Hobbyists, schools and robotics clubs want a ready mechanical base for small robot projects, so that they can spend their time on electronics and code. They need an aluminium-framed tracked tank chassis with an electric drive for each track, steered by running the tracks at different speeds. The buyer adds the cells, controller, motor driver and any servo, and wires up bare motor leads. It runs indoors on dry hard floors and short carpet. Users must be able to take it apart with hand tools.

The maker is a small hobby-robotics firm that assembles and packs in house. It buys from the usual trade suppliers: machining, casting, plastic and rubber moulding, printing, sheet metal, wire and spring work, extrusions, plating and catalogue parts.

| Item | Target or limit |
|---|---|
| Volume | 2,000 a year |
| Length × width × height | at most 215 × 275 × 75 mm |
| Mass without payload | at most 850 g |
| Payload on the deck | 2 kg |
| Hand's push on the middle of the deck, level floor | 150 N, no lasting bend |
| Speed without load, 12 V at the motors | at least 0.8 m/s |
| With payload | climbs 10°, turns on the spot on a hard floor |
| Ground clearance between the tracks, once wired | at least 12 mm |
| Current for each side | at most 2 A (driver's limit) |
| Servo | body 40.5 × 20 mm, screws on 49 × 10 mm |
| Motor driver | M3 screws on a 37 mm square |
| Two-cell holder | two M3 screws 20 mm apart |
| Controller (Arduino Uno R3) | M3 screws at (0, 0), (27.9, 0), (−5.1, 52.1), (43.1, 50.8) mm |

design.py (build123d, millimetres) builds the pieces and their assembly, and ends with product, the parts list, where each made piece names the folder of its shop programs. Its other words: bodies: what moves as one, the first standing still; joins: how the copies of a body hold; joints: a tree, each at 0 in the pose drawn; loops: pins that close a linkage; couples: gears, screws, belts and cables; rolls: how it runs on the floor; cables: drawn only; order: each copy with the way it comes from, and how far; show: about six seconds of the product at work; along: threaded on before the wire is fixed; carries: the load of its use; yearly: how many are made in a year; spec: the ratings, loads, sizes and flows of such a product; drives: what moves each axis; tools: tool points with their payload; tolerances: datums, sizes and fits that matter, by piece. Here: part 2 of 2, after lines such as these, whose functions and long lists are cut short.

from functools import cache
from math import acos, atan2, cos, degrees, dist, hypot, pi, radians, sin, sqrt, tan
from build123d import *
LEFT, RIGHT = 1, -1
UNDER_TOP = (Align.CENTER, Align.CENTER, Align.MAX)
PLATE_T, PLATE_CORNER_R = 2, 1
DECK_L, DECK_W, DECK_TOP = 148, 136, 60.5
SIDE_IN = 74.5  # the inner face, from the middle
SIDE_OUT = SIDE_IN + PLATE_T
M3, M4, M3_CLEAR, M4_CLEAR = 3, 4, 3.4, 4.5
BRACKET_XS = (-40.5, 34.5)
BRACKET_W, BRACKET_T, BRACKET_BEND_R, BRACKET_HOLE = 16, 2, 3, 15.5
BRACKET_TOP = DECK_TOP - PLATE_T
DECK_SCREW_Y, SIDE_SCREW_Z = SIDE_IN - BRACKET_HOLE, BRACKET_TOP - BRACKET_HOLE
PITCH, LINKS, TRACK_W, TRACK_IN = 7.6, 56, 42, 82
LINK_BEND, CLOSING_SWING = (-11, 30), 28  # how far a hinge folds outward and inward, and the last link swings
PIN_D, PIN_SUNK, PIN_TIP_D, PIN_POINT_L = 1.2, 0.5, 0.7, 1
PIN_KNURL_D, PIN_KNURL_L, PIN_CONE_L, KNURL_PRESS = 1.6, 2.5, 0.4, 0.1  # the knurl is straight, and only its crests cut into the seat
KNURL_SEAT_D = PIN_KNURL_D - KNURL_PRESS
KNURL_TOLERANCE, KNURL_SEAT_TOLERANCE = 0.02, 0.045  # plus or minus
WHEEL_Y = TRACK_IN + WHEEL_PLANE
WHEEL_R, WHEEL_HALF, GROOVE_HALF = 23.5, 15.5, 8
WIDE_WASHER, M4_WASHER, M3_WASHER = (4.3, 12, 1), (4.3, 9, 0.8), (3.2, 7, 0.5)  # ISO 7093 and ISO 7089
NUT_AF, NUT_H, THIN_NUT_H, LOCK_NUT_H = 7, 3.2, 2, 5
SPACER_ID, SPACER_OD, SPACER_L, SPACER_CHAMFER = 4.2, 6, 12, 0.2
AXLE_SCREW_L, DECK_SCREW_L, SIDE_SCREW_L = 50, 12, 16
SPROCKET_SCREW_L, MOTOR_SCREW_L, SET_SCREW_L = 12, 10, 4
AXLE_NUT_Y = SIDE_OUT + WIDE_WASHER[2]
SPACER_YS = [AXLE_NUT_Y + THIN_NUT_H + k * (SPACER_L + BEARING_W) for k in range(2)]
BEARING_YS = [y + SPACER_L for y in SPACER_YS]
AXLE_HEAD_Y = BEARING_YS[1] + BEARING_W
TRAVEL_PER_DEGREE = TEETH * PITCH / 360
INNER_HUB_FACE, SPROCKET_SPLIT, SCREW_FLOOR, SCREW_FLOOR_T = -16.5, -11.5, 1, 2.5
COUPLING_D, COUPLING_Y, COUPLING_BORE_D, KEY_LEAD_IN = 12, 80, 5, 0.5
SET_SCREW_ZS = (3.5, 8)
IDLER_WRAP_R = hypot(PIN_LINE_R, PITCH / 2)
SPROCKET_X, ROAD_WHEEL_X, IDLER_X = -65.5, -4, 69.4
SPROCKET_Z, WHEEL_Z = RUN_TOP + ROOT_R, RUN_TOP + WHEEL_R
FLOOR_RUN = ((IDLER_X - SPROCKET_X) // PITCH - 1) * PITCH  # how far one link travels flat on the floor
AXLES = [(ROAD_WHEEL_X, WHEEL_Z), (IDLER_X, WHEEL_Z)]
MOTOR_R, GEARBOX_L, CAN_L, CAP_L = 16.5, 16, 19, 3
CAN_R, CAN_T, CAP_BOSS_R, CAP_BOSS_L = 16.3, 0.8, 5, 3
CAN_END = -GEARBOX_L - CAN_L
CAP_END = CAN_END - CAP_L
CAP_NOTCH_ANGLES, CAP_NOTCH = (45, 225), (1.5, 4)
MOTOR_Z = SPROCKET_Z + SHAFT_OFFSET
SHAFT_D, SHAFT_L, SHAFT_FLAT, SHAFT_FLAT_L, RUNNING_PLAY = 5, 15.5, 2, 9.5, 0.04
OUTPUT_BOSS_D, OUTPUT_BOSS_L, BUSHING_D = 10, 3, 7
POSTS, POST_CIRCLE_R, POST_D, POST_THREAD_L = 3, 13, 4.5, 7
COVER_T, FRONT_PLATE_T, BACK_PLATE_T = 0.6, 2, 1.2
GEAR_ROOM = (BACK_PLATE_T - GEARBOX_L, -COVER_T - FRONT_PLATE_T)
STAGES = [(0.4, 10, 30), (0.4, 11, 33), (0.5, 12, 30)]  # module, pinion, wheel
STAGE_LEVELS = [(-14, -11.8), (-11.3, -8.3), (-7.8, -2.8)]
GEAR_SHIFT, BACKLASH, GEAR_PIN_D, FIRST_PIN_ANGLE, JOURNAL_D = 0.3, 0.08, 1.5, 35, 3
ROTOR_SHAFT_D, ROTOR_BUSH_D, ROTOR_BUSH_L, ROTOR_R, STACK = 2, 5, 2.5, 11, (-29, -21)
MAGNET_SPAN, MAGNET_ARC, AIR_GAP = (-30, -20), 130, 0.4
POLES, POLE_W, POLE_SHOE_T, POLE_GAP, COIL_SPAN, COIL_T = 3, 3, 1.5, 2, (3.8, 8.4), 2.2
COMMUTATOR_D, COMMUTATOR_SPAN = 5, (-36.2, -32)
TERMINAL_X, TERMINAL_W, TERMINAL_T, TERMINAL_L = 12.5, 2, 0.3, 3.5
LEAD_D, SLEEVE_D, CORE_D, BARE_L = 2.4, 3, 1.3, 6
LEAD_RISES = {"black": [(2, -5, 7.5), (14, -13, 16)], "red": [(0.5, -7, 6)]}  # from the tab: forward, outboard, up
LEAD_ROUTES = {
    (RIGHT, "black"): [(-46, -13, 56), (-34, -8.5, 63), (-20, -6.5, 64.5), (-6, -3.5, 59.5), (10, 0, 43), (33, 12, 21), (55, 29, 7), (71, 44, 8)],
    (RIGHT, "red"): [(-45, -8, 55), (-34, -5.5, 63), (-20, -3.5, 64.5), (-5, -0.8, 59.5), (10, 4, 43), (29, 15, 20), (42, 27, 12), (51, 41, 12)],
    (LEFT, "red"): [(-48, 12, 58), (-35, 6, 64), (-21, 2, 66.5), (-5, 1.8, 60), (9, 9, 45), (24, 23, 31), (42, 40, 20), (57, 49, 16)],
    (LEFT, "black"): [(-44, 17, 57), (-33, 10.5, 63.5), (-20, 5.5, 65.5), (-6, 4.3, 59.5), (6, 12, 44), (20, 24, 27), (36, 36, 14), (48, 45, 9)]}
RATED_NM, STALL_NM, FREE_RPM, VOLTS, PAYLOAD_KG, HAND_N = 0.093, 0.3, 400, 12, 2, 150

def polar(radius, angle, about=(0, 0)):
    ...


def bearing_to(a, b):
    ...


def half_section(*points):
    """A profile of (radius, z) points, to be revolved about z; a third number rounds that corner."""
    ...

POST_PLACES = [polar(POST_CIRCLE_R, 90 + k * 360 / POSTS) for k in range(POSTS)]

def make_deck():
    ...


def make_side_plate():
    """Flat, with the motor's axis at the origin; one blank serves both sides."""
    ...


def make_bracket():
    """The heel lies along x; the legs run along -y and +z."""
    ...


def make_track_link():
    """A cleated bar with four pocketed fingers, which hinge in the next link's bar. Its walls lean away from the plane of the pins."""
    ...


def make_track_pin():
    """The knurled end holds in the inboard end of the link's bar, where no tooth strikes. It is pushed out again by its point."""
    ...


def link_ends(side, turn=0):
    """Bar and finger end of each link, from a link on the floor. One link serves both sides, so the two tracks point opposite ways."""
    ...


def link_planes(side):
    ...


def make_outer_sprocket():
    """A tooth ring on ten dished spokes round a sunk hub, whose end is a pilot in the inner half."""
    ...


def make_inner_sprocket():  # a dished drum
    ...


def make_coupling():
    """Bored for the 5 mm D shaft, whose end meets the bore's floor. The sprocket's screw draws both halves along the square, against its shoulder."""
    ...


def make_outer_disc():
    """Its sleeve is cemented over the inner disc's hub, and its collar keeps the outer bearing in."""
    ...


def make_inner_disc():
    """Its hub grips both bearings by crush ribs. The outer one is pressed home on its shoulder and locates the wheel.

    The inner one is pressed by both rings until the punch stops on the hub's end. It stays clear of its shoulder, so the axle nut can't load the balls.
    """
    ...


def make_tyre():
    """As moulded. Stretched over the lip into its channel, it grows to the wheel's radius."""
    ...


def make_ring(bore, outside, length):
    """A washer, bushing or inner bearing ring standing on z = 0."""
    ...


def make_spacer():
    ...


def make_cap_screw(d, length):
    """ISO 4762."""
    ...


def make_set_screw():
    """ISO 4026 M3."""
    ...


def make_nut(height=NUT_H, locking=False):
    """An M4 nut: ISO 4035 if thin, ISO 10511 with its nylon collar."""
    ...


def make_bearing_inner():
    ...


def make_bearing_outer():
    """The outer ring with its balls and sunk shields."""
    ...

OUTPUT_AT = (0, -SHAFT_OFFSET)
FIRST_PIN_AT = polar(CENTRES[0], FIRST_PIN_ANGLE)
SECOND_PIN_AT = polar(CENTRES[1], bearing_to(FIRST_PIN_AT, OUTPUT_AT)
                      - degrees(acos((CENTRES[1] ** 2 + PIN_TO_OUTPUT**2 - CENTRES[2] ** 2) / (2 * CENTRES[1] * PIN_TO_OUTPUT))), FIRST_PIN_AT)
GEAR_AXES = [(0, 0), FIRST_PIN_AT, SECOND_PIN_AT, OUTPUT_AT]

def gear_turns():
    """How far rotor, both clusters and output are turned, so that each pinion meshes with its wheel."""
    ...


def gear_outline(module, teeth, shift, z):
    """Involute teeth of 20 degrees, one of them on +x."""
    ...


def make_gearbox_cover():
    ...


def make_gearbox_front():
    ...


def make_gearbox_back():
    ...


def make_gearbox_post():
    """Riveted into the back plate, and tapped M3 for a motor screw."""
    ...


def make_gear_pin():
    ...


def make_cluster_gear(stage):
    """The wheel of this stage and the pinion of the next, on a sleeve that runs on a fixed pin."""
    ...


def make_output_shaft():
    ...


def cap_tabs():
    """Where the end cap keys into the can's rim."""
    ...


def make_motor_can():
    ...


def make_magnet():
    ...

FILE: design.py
def make_end_cap():
    """Closes the can, and carries the rear bushing and both brushes."""
    boss_end, floor, spigot_r, spigot_end, edge_r = CAP_END - CAP_BOSS_L, CAP_END + 1.5, CAN_R - CAN_T, CAN_END + 2, 0.5
    with BuildPart() as cap:
        revolve(half_section(
            (0, boss_end), (CAP_BOSS_R, boss_end, edge_r), (CAP_BOSS_R, CAP_END), (MOTOR_R, CAP_END, edge_r), (MOTOR_R, CAN_END),
            (spigot_r, CAN_END), (spigot_r, spigot_end), (spigot_r - CAN_T, spigot_end), (spigot_r - CAN_T, floor), (ROTOR_BUSH_D / 2, floor),
            (ROTOR_BUSH_D / 2, floor - ROTOR_BUSH_L), (ROTOR_SHAFT_D, floor - ROTOR_BUSH_L), (ROTOR_SHAFT_D, boss_end + 1), (0, boss_end + 1)), Axis.Z)
        add(cap_tabs())
        with BuildSketch(Plane.XY.offset(CAP_END)):
            for angle in CAP_NOTCH_ANGLES:
                with PolarLocations(MOTOR_R, 1, start_angle=angle):
                    Rectangle(2 * CAP_NOTCH[0], CAP_NOTCH[1])
        extrude(amount=CAP_L, mode=Mode.SUBTRACT)
        with Locations((0, 0, floor)), GridLocations(2 * TERMINAL_X, 0, 2, 1):
            Box(TERMINAL_T, TERMINAL_W, CAP_L, align=UNDER_TOP, mode=Mode.SUBTRACT)
    return cap.part


def make_brush():
    """A leaf that lies on the commutator, in one with its solder tab."""
    touch, low, high = COMMUTATOR_D / 2, COMMUTATOR_SPAN[0] + 0.5, COMMUTATOR_SPAN[0] + 2.5
    with BuildPart() as brush:
        with Locations((TERMINAL_X, 0, high)):
            Box(TERMINAL_T, TERMINAL_W, high - CAP_END + TERMINAL_L, align=UNDER_TOP)
        with BuildSketch(Plane.XY.offset(low)):
            inside, outside = TERMINAL_X - TERMINAL_T / 2, TERMINAL_X + TERMINAL_T / 2
            Polygon((inside, 0), (outside, 0), (outside, touch + TERMINAL_T),
                    (-touch, touch + TERMINAL_T), (-touch, touch), (inside, touch), align=None)
        extrude(amount=high - low)
    return brush.part


def make_rotor():
    """Shaft and three-pole lamination stack."""
    with BuildPart() as rotor:
        with BuildSketch(Plane.XY.offset(STACK[0])):
            Circle(ROTOR_R)
            Circle(ROTOR_R - POLE_SHOE_T, mode=Mode.SUBTRACT)
            with PolarLocations(ROTOR_R, POLES, start_angle=180 / POLES):
                Rectangle(3 * POLE_SHOE_T, POLE_GAP, mode=Mode.SUBTRACT)
            with PolarLocations((ROTOR_R - POLE_SHOE_T / 2) / 2, POLES):
                Rectangle(ROTOR_R - POLE_SHOE_T / 2, POLE_W)
            Circle(POLE_W)
        extrude(amount=STACK[1] - STACK[0])
        with Locations((0, 0, STAGE_LEVELS[0][1])):
            Cylinder((ROTOR_SHAFT_D - RUNNING_PLAY) / 2, STAGE_LEVELS[0][1] - CAP_END + CAP_BOSS_L - 1.2, align=UNDER_TOP)
    return rotor.part


def make_coil():
    with BuildPart() as coil:
        with BuildSketch(Plane.YZ.offset(COIL_SPAN[0])), Locations((0, sum(STACK) / 2)):
            RectangleRounded(POLE_W + 2 * COIL_T, STACK[1] - STACK[0] + 2 * COIL_T, COIL_T)
            Rectangle(POLE_W, STACK[1] - STACK[0], mode=Mode.SUBTRACT)
        extrude(amount=COIL_SPAN[1] - COIL_SPAN[0])
    return coil.part


def make_commutator():
    with BuildPart() as commutator:
        with BuildSketch(Plane.XY.offset(COMMUTATOR_SPAN[0])):
            Circle(COMMUTATOR_D / 2)
            Circle((ROTOR_SHAFT_D - RUNNING_PLAY) / 2, mode=Mode.SUBTRACT)
            with PolarLocations(COMMUTATOR_D / 2, POLES):
                Rectangle(1, 0.3, mode=Mode.SUBTRACT)
        extrude(amount=COMMUTATOR_SPAN[1] - COMMUTATOR_SPAN[0])
    return commutator.part


def make_motor_pinion():
    low, high = STAGE_LEVELS[0]
    with BuildPart() as pinion:
        extrude(gear_outline(*STAGES[0][:2], GEAR_SHIFT, low), amount=high - low)
        Hole((ROTOR_SHAFT_D - RUNNING_PLAY) / 2, GEARBOX_L)
    return pinion.part


# ---------------------------------------------------------------- assembly

SIDES = (RIGHT, LEFT)
WHEELS = [(side, axle) for side in SIDES for axle in AXLES]
BRACKETS = [(side, x) for side in SIDES for x in BRACKET_XS]
INBOARD = Rot(0, 180, 0)
ON_SHAFT_FLAT = Location((0, SHAFT_FLAT + SET_SCREW_L, 0), (-90, 0, 0))


def outboard(side, x, y, z):
    """At y from the middle on that side, with z pointing outboard and y up."""
    return Plane((x, side * y, z), x_dir=(-side, 0, 0), z_dir=(0, side, 0)).location


def on_axle(side, axle, y):
    return outboard(side, axle[0], y, axle[1])


def on_drive(side, y):
    return outboard(side, SPROCKET_X, y, SPROCKET_Z)


def on_motor(side, at=(0, 0), z=0, turn=0):
    return outboard(side, SPROCKET_X, SIDE_IN, MOTOR_Z) * Pos(*at, z) * Rot(0, 0, turn)


def on_deck(side, x, z):
    return Location((x, side * DECK_SCREW_Y, z))


if __name__ == "__main__":
    side_plate, bracket, link, pin = make_side_plate(), make_bracket(), make_track_link(), make_track_pin()
    outer_sprocket, inner_sprocket, coupling = make_outer_sprocket(), make_inner_sprocket(), make_coupling()
    outer_disc, inner_disc, tyre, spacer = make_outer_disc(), make_inner_disc(), make_tyre(), make_spacer()
    bearing_inner, bearing_outer, nut, lock_nut = make_bearing_inner(), make_bearing_outer(), make_nut(THIN_NUT_H), make_nut(locking=True)
    wide_washer, sprocket_washer, motor_washer = make_ring(*WIDE_WASHER), make_ring(*M4_WASHER), make_ring(*M3_WASHER)
    axle_screw, deck_screw, side_screw = make_cap_screw(M4, AXLE_SCREW_L), make_cap_screw(M4, DECK_SCREW_L), make_cap_screw(M4, SIDE_SCREW_L)
    sprocket_screw, motor_screw, set_screw = make_cap_screw(M4, SPROCKET_SCREW_L), make_cap_screw(M3, MOTOR_SCREW_L), make_set_screw()
    cover, front, back, post, gear_pin = make_gearbox_cover(), make_gearbox_front(), make_gearbox_back(), make_gearbox_post(), make_gear_pin()
    first_gear, second_gear, output_shaft, pinion = make_cluster_gear(0), make_cluster_gear(1), make_output_shaft(), make_motor_pinion()
    can, magnet, end_cap, brush = make_motor_can(), make_magnet(), make_end_cap(), make_brush()
    rotor, coil, commutator = make_rotor(), make_coil(), make_commutator()
    output_bushing, rotor_bushing = make_ring(SHAFT_D, BUSHING_D, OUTPUT_BOSS_L - GEAR_ROOM[1]), make_ring(ROTOR_SHAFT_D, ROTOR_BUSH_D, ROTOR_BUSH_L)
    turns = gear_turns()
    links = [plane.location for side in SIDES for plane in link_planes(side)]
    washer_t = WIDE_WASHER[2]

    assembly = Compound(children=[
        Location((0, 0, BRACKET_TOP)) * make_deck(),  # Deck-1
        Location((SPROCKET_X, -SIDE_IN, MOTOR_Z), (90, 0, 0)) * side_plate,  # Side plate-1
        Location((SPROCKET_X, SIDE_OUT, MOTOR_Z), (90, 0, 0)) * side_plate,  # Side plate-2
        *[Plane((x, s * SIDE_IN, BRACKET_TOP), x_dir=(-s, 0, 0), z_dir=(0, 0, -1)).location * bracket for s, x in BRACKETS],  # Bracket
        *[on_deck(s, x, DECK_TOP + washer_t) * deck_screw for s, x in BRACKETS],  # Deck screw
        *[on_deck(s, x, DECK_TOP) * wide_washer for s, x in BRACKETS],  # Deck washer
        *[on_deck(s, x, BRACKET_TOP - BRACKET_T) * INBOARD * lock_nut for s, x in BRACKETS],  # Deck nut
        *[outboard(s, x, SIDE_OUT + washer_t, SIDE_SCREW_Z) * side_screw for s, x in BRACKETS],  # Side screw
        *[outboard(s, x, SIDE_OUT, SIDE_SCREW_Z) * wide_washer for s, x in BRACKETS],  # Side washer
        *[outboard(s, x, SIDE_IN - BRACKET_T, SIDE_SCREW_Z) * INBOARD * lock_nut for s, x in BRACKETS],  # Side nut

        *[on_motor(s) * cover for s in SIDES],  # Gearbox cover
        *[on_motor(s) * front for s in SIDES],  # Gearbox front plate
        *[on_motor(s) * back for s in SIDES],  # Gearbox back plate
        *[on_motor(s, at) * post for s in SIDES for at in POST_PLACES],  # Gearbox post
        *[on_motor(s, at) * gear_pin for s in SIDES for at in GEAR_AXES[1:3]],  # Gear pin
        *[on_motor(s, OUTPUT_AT, GEAR_ROOM[1]) * output_bushing for s in SIDES],  # Output bushing
        *[on_motor(s, OUTPUT_AT) * output_shaft for s in SIDES],  # Output shaft
        *[on_motor(s, SECOND_PIN_AT, turn=turns[2]) * second_gear for s in SIDES],  # Second gear
        *[on_motor(s, FIRST_PIN_AT, turn=turns[1]) * first_gear for s in SIDES],  # First gear
        *[on_motor(s, turn=turns[0]) * pinion for s in SIDES],  # Motor pinion
        *[on_motor(s) * rotor for s in SIDES],  # Rotor
        *[on_motor(s, turn=k * 360 / POLES) * coil for s in SIDES for k in range(POLES)],  # Rotor coil
        *[on_motor(s) * commutator for s in SIDES],  # Commutator
        *[on_motor(s) * can for s in SIDES],  # Motor can
        *[on_motor(s, turn=pole - MAGNET_ARC / 2) * magnet for s in SIDES for pole in (90, 270)],  # Magnet
        *[on_motor(s, z=z) * rotor_bushing for s in SIDES for z in (-GEARBOX_L - CAN_T, CAP_END - 1)],  # Rotor bushing
        *[on_motor(s) * end_cap for s in SIDES],  # End cap
        *[on_motor(s, turn=turn) * brush for s in SIDES for turn in (0, 180)],  # Brush
        *[on_motor(s, at, PLATE_T) * motor_washer for s in SIDES for at in POST_PLACES],  # Motor washer
        *[on_motor(s, at, PLATE_T + M3_WASHER[2]) * motor_screw for s in SIDES for at in POST_PLACES],  # Motor screw

        *[on_drive(s, COUPLING_Y) * coupling for s in SIDES],  # Coupling
        *[on_drive(s, COUPLING_Y + z) * ON_SHAFT_FLAT * set_screw for s in SIDES for z in SET_SCREW_ZS],  # Set screw
        *[on_drive(s, WHEEL_Y) * inner_sprocket for s in SIDES],  # Inner sprocket
        *[on_drive(s, WHEEL_Y) * outer_sprocket for s in SIDES],  # Outer sprocket
        *[on_drive(s, WHEEL_Y + SCREW_FLOOR) * sprocket_washer for s in SIDES],  # Sprocket washer
        *[on_drive(s, WHEEL_Y + SCREW_FLOOR + M4_WASHER[2]) * sprocket_screw for s in SIDES],  # Sprocket screw

        *[on_axle(s, a, AXLE_HEAD_Y) * axle_screw for s, a in WHEELS],  # Axle screw
        *[on_axle(s, a, y) * bearing_inner for s, a in WHEELS for y in BEARING_YS],  # Bearing inner ring
        *[on_axle(s, a, y) * bearing_outer for s, a in WHEELS for y in BEARING_YS],  # Bearing outer ring
        *[on_axle(s, a, y) * spacer for s, a in WHEELS for y in SPACER_YS],  # Spacer
        *[on_axle(s, a, AXLE_NUT_Y) * nut for s, a in WHEELS],  # Axle nut
        *[on_axle(s, a, y) * wide_washer for s, a in WHEELS for y in (SIDE_IN - washer_t, SIDE_OUT)],  # Axle washer
        *[on_axle(s, a, SIDE_IN - washer_t) * INBOARD * lock_nut for s, a in WHEELS],  # Axle lock nut
        *[on_axle(s, a, WHEEL_Y) * inner_disc for s, a in WHEELS],  # Inner disc
        *[on_axle(s, a, WHEEL_Y) * outer_disc for s, a in WHEELS],  # Outer disc
        *[on_axle(s, a, WHEEL_Y) * way * tyre for s, a in WHEELS for way in (INBOARD, Location())],  # Tyre

        *[place * link for place in links],  # Track link
        *[place * Location((0, PIN_SUNK, 0), (-90, 0, 0)) * pin for place in links],  # Track pin
    ])


def of(piece, index=0, each=1):
    """The names of a piece's copies that belong to one side, wheel or bracket."""
    return [f"{piece}-{index * each + k + 1}" for k in range(each)]


def one(piece, index, each=1, k=0):
    return of(piece, index, each)[k]


SIDE_NAMES = ["right", "left"]
WHEEL_NAMES = [f"{side} {wheel}" for side in SIDE_NAMES for wheel in ("road wheel", "idler")]
GEARMOTOR = f"33GB-520 DC gearmotor {VOLTS} V {FREE_RPM} rpm, spur gearbox 22.5:1"
# piece: copies in one gearmotor, material, finish, grams. It is bought whole
GEARMOTOR_PARTS = {
    "Gearbox cover": (1, "steel", "#8d9198 paint", 10),
    "Gearbox front plate": (1, "zinc", "zinc steel", 10),
    "Gearbox back plate": (1, "steel", "zinc steel", 7.5),
    "Gearbox post": (POSTS, "brass", "brass", 1.5),
    "Gear pin": (2, "steel", "steel", 0.2),
    "Output bushing": (1, "bronze", "bronze", 0.7),
    "Output shaft": (1, "steel", "steel", 9.8),
    "Second gear": (1, "steel", "blackened steel", 4.2),
    "First gear": (1, "brass", "brass", 2.6),
    "Motor pinion": (1, "brass", "brass", 0.2),
    "Rotor": (1, "steel", "steel", 11.5),
    "Rotor coil": (POLES, "copper", "copper", 1.8),
    "Commutator": (1, "copper", "copper", 0.3),
    "Motor can": (1, "steel", "zinc steel", 16.3),
    "Magnet": (2, "ferrite", "dark grey paint", 6),
    "Rotor bushing": (2, "bronze", "bronze", 0.3),
    "End cap": (1, "PA6", "black plastic", 2.1),
    "Brush": (2, "phosphor bronze", "brass", 0.1)}
BLUE_GREY, BLACK = "#6b7793 plastic", "#29292b plastic"

pieces = {
    "Deck": {"folder": "deck", "material": "aluminium 6061-T6", "finish": "aluminium"},
    "Side plate": {"folder": "side_plate", "material": "aluminium 6061-T6", "finish": "aluminium"},
    "Bracket": {"folder": "bracket", "material": "stainless steel 304", "finish": "stainless steel"},
    "Track link": {"folder": "track_link", "material": "acetal (POM)", "finish": BLACK},
    "Track pin": {"folder": "track_pin", "material": "stainless steel 304", "finish": "stainless steel"},
    "Outer sprocket": {"folder": "outer_sprocket", "material": "ABS", "finish": BLUE_GREY},
    "Inner sprocket": {"folder": "inner_sprocket", "material": "ABS", "finish": BLUE_GREY},
    "Coupling": {"folder": "coupling", "material": "aluminium 6061-T6", "finish": "aluminium"},
    "Outer disc": {"folder": "outer_disc", "material": "ABS", "finish": BLUE_GREY},
    "Inner disc": {"folder": "inner_disc", "material": "ABS", "finish": BLACK},
    "Tyre": {"folder": "tyre", "material": "TPE", "finish": "#333335 plastic"},
    "Spacer": {"bought": f"round spacer for M4, {SPACER_ID} x {SPACER_OD} x {SPACER_L}", "material": "steel", "finish": "blackened steel", "grams": 1.4},
    "Axle screw": {"bought": f"ISO4762 M4x{AXLE_SCREW_L}", "finish": "blackened steel"},  # class 12.9; both bearings sit on its plain shank
    "Axle nut": {"bought": "ISO4035 M4"},
    "Sprocket screw": {"bought": f"ISO4762 M4x{SPROCKET_SCREW_L}", "finish": "blackened steel"},
    "Sprocket washer": {"bought": "ISO7089 M4"},
    "Motor screw": {"bought": f"ISO4762 M3x{MOTOR_SCREW_L}", "finish": "stainless steel"},
    "Motor washer": {"bought": "ISO7089 M3"},
    "Set screw": {"bought": f"ISO4026 M3x{SET_SCREW_L}", "finish": "blackened steel"},
    "Deck screw": {"bought": f"ISO4762 M4x{DECK_SCREW_L}", "finish": "stainless steel"},
    "Side screw": {"bought": f"ISO4762 M4x{SIDE_SCREW_L}", "finish": "stainless steel"},
    **{name: {"bought": "ISO10511 M4"} for name in ("Deck nut", "Side nut", "Axle lock nut")},
    **{name: {"bought": "ISO7093 M4 wide washer", "material": "stainless steel 304", "finish": "stainless steel", "grams": 0.8}
       for name in ("Deck washer", "Side washer", "Axle washer")},
    **{name: {"bought": "BEARING 684"} for name in ("Bearing inner ring", "Bearing outer ring")},
    **{name: {"bought": GEARMOTOR, "material": material, "finish": finish, "grams": grams}
       for name, (_, material, finish, grams) in GEARMOTOR_PARTS.items()},
}
pieces["Gearbox post"]["threads"] = [{"male": False, "d": M3, "pitch": 0.5, "from": [0, 0, -COVER_T], "to": [0, 0, -COVER_T - POST_THREAD_L - 1]}]

bodies, joints, loops, joins, couples, drives, order = {"frame": ["Deck-1"]}, [], [], [], [], [], []
UP, DOWN = [0, 0, 1], [0, 0, -1]


def hinge(name, copies, place):
    bodies[name] = copies
    joints.append({"name": name, "type": "hinge", "on": "frame", "moves": name, "at": list(place.position), "axis": [0, 1, 0]})


def link_names(side_name):
    return [f"{side_name} track", *[f"{side_name} link {k + 1}" for k in range(1, LINKS)]]


def put(copies, way=None, travel=20):
    return {"put": copies, "from": way, "travel": travel} if way else {"put": copies}


# Road wheels and idlers: each is built up on its axle screw
for w, (side, axle) in enumerate(WHEELS):
    name, out, inward = WHEEL_NAMES[w], [0, side, 0], [0, -side, 0]
    inner, outer, tyres, spacers = one("Inner disc", w), one("Outer disc", w), of("Tyre", w, 2), of("Spacer", w, 2)
    races, cones = of("Bearing outer ring", w, 2), of("Bearing inner ring", w, 2)
    hinge(name, [inner, outer, *tyres, *races], on_axle(side, axle, WHEEL_Y))
    # Each tyre is shut in between its disc's lip and guide flange. The middle spacer is threaded on the screw before the inner bearing hides it
    joins += [[outer, inner, "glue"], *[[race, inner, "press"] for race in races]]
    order += [{"group": f"{name} outer half", "steps": [put([outer]), put([tyres[1]], out)]},
              {"group": name, "steps": [
                  put([inner]), put([tyres[0]], inward), put([races[1], cones[1]], out), put([f"@{name} outer half"], out),
                  put(of("Axle screw", w), out, 60), put([spacers[1]], inward, 50), put([races[0], cones[0]], inward, 40), put([spacers[0]], inward, 40),
                  put(of("Axle nut", w), inward, 25), put([one("Axle washer", w, 2, 1)], inward, 25)]}]

# Drives: rotor, two cluster gears, and the output shaft with its coupling and sprocket
for s, (side, name) in enumerate(zip(SIDES, SIDE_NAMES)):
    out, inward, sprocket = [0, side, 0], [0, -side, 0], f"{name} sprocket"
    on_shaft = ("Output shaft", "Coupling", "Inner sprocket", "Outer sprocket", "Sprocket washer", "Sprocket screw")
    on_rotor = ("Rotor", "Motor pinion", "Commutator")
    hinge(sprocket, [one(piece, s) for piece in on_shaft] + of("Set screw", s, 2), on_drive(side, WHEEL_Y))
    hinge(f"{name} second gear", of("Second gear", s), on_motor(side, SECOND_PIN_AT, STAGE_LEVELS[1][1]))
    hinge(f"{name} first gear", of("First gear", s), on_motor(side, FIRST_PIN_AT, STAGE_LEVELS[0][1]))
    hinge(f"{name} rotor", [one(piece, s) for piece in on_rotor] + of("Rotor coil", s, POLES), on_motor(side, z=STACK[1]))
    train = [(f"{name} rotor", one("Motor pinion", s)), (f"{name} first gear", one("First gear", s)),
             (f"{name} second gear", one("Second gear", s)), (sprocket, one("Output shaft", s))]
    for (fast, small), (slow, large), (_, pinion_teeth, wheel_teeth) in reversed(list(zip(train, train[1:], STAGES))):
        couples.append({"follows": fast, "drive": slow, "ratio": -wheel_teeth / pinion_teeth, "between": [small, large]})
    drives.append({"joint": sprocket, "by": [one("Motor can", s), one("Rotor", s)],
                   "rated": RATED_NM, "peak": STALL_NM, "speed": FREE_RPM * 360 / 60, "brake": False})
    # The sprocket's screw, at 0.3 N m, clamps both halves with 400 N: 11 MPa on the shoulder, and more friction than the motor's stall torque
    joins += [[one(half, s), one("Coupling", s), "press"] for half in ("Inner sprocket", "Outer sprocket")]
    joins += [[screw, one("Coupling", s), "glue"] for screw in of("Set screw", s, 2) + of("Sprocket screw", s)]
    joins += [[screw, post, "glue"] for screw, post in zip(of("Motor screw", s, POSTS), of("Gearbox post", s, POSTS))]
    gearmotor = [copy for piece, (each, *_) in GEARMOTOR_PARTS.items() for copy in of(piece, s, each)]
    order.append({"group": f"{name} side", "steps": [
        put(of("Side plate", s)), put(gearmotor, inward, 25), put(of("Motor washer", s, POSTS), out), put(of("Motor screw", s, POSTS), out)]})

# Tracks: each is a closed chain of links, whose lower run the sprocket draws along under the wheels
for s, (side, name) in enumerate(zip(SIDES, SIDE_NAMES)):
    track, track_pin_names, ends, chain = of("Track link", s, LINKS), of("Track pin", s, LINKS), link_ends(side), link_names(name)
    hinges = [[x, side * (TRACK_IN + TRACK_W / 2), z] for (x, z), _ in ends]
    bodies.update({body: [k, p] for body, k, p in zip(chain, track, track_pin_names)})
    joins += [[p, k, "press"] for p, k in zip(track_pin_names, track)]
    joints.append({"name": chain[0], "type": "slide", "on": "frame", "moves": chain[0], "at": hinges[0], "axis": [-1, 0, 0],
                   "range": [-FLOOR_RUN, 0]})
    couples.append({"follows": chain[0], "drive": f"{name} sprocket", "ratio": TRAVEL_PER_DEGREE, "between": [track[0], one("Outer sprocket", s)]})
    for before, body, at, last, link_end in zip(chain, chain[1:], hinges[1:], ends, ends[1:]):
        bent = (bearing_to(*last) - bearing_to(*link_end) + 180) % 360 - 180
        joints.append({"name": body, "type": "hinge", "on": before, "moves": body, "at": at, "axis": [0, 1, 0], "limp": True,
                       "range": sorted(side * limit - bent for limit in LINK_BEND)})
    loops.append({"between": [chain[-1], chain[0]], "at": hinges[0], "axis": [0, 1, 0]})

# The deck takes its brackets first; then each side goes on with its sprocket, wheels and track
order += [put(["Deck-1"]), put(of("Bracket", each=4), DOWN, 10),
          put(of("Deck washer", each=4), UP), put(of("Deck screw", each=4), UP), put(of("Deck nut", each=4), DOWN, 10)]
for s, (side, name) in enumerate(zip(SIDES, SIDE_NAMES)):
    out, inward = [0, side, 0], [0, -side, 0]
    order += [put([f"@{name} side"], out, 45),
              put(of("Side washer", s, 2), out), put(of("Side screw", s, 2), out), put(of("Side nut", s, 2), inward, 12),
              put(of("Coupling", s), out), put(of("Set screw", s, 2), UP, 10), put(of("Inner sprocket", s), out), put(of("Outer sprocket", s), out),
              put(of("Sprocket washer", s), out), put(of("Sprocket screw", s), out, 25)]
    for w in (2 * s, 2 * s + 1):
        order += [put([f"@{WHEEL_NAMES[w]}"], out), put([one("Axle washer", w, 2)], inward), put(of("Axle lock nut", w), inward)]

    # The links are pinned in a channel jig, a flat strip that is wrapped round the wheels. The closing pin goes in from inboard, ahead of the side plate
    laid = list(zip(of("Track link", s, LINKS), link_planes(side)))
    first = max(range(LINKS), key=lambda k: laid[k][1].origin.X)
    *laid, (last_link, last) = laid[first:] + laid[:first]
    strip_pins = of("Track pin", s, LINKS)
    closing_pin = strip_pins.pop(first)
    unhook, lift = polar(2.2, 180 - CLOSING_SWING), polar(15, 105)
    swung_in = {"put": [last_link], "turn": {"at": list(last.from_local_coords((PITCH, 0, 0))), "axis": list(last.y_dir), "angle": CLOSING_SWING},
                "path": [list(last.x_dir * x + last.z_dir * z) for x, z in (unhook, lift)]}
    order += [{"group": f"{name} track strip", "steps": [*[put([k], list(plane.z_dir), 12) for k, plane in laid], swung_in, put(strip_pins, inward, 45)]},
              {"put": [f"@{name} track strip"], "in_place": "wound"}, put([closing_pin], inward, 45)]


def running(side, name, turn):
    """The joint values of one side, its sprocket turned so far forward."""
    travel = turn * TRAVEL_PER_DEGREE
    swings = [bearing_to(*drawn) - bearing_to(*moved) for drawn, moved in zip(link_ends(side), link_ends(side, turn))]
    return {f"{name} sprocket": turn, f"{name} road wheel": degrees(travel / WHEEL_R), f"{name} idler": degrees(travel / IDLER_WRAP_R),
            **{body: (swing - before + 180) % 360 - 180 for body, before, swing in zip(link_names(name)[1:], swings, swings[1:])}}


SHOW_MOVES = [(0, 0), (-288, -288), (-144, -144), (-144, 0), (-144, -144), (0, 0)]
SHOW_STEP, SHOW_SPEED = 6, 144
show = []

for start, end in zip(SHOW_MOVES, SHOW_MOVES[1:]):
    steps = abs(end[1] - start[1]) // SHOW_STEP
    for k in range(1, steps + 1):
        right, left = (a + (b - a) * k // steps for a, b in zip(start, end))
        move = {**running(RIGHT, "right", right), **running(LEFT, "left", left), "roll": right * TRAVEL_PER_DEGREE}
        show.append({"move": {joint: round(value, 3) for joint, value in move.items()}, "seconds": SHOW_STEP / SHOW_SPEED, "steady": True})


def lead(side, colour):
    """A sleeved joint on the motor's tab, the insulated wire, and its stripped end. Black is on the rear tab."""
    tab = Vector(SPROCKET_X + (TERMINAL_X if colour == "red" else -TERMINAL_X), side * (SIDE_IN + CAP_END - TERMINAL_L + 1), MOTOR_Z)
    points = [tab, *[tab + Vector(x, side * y, z) for x, y, z in LEAD_RISES[colour]], *map(Vector, LEAD_ROUTES[side, colour])]
    points.append(points[-1] + (points[-1] - points[-2]).normalized() * BARE_L)
    ways = [((b - here).normalized() + (here - a).normalized()).normalized() for a, here, b in zip(points, points[1:], points[2:])]
    through = [["frame", list(point), list(way)] for point, way in zip(points, [(points[1] - tab).normalized(), *ways, ways[-1]])]
    return [{"d": SLEEVE_D, "finish": "black rubber", "through": through[:2]},
            {"d": LEAD_D, "finish": {"red": "#d42a2a plastic", "black": "black plastic"}[colour], "through": through[1:-1]},
            {"d": CORE_D, "finish": "copper", "through": through[-2:]}]


# Electrics. The kit has no board, cell, switch, sensor or plug: the buyer screws them to the deck's hole patterns.
# Supply: one rail, 9 to 12 V and 3.8 A at most, from the buyer's cells through a dual H-bridge (2 A a channel), which also stops the motors.
# The drives' figures hold for 12 V at the motors. The payload needs three lithium cells, the third strapped under the deck; the deck's two-cell holder gives about 40 % of speed and torque.
# Right motor: 12 V, 0.1 A free, 1.7 A stalled; channel A; a red and a black lead of 0.75 mm2, stripped for the bridge's screw terminals.
# Left motor: the same, on channel B. The buyer's fuse and switch go in the cells' plus lead.
cables = [cable for side, colour in LEAD_ROUTES for cable in lead(side, colour)]

product = {
    "name": "Aluminium tracked tank chassis",
    "yearly": 2000,
    "pieces": pieces,
    "bodies": bodies,
    "joins": joins,
    "joints": joints,
    "loops": loops,
    "couples": couples,
    "drives": drives,
    "rolls": {"along": [1, 0, 0], "wheels": [[WHEEL_NAMES[0], *of("Tyre", 0, 2)]]},
    "cables": cables,
    "tools": [{"on": "Deck-1", "at": [0, 0, DECK_TOP], "payload_kg": PAYLOAD_KG}],
    "carries": [{"on": ["Deck-1"], "newtons": 9.81 * PAYLOAD_KG}],
    "tolerances": {
        "Track link": {"features": [{"at": [0, PIN_SUNK + PIN_KNURL_L / 2, 0], "d": KNURL_SEAT_D, "size": [-KNURL_SEAT_TOLERANCE, KNURL_SEAT_TOLERANCE]}]},
        "Track pin": {"features": [{"at": [0, 0, PIN_KNURL_L / 2], "d": PIN_KNURL_D, "size": [-KNURL_TOLERANCE, KNURL_TOLERANCE]}]}},
    "order": order,
    "show": show,
    "spec": {"grams": 760, "size": [200, 260, 63], "volts": VOLTS,
             "loads": [{"on": "Deck-1", "newtons": HAND_N, "way": DOWN, "at": [0, 0, DECK_TOP]}]},
}
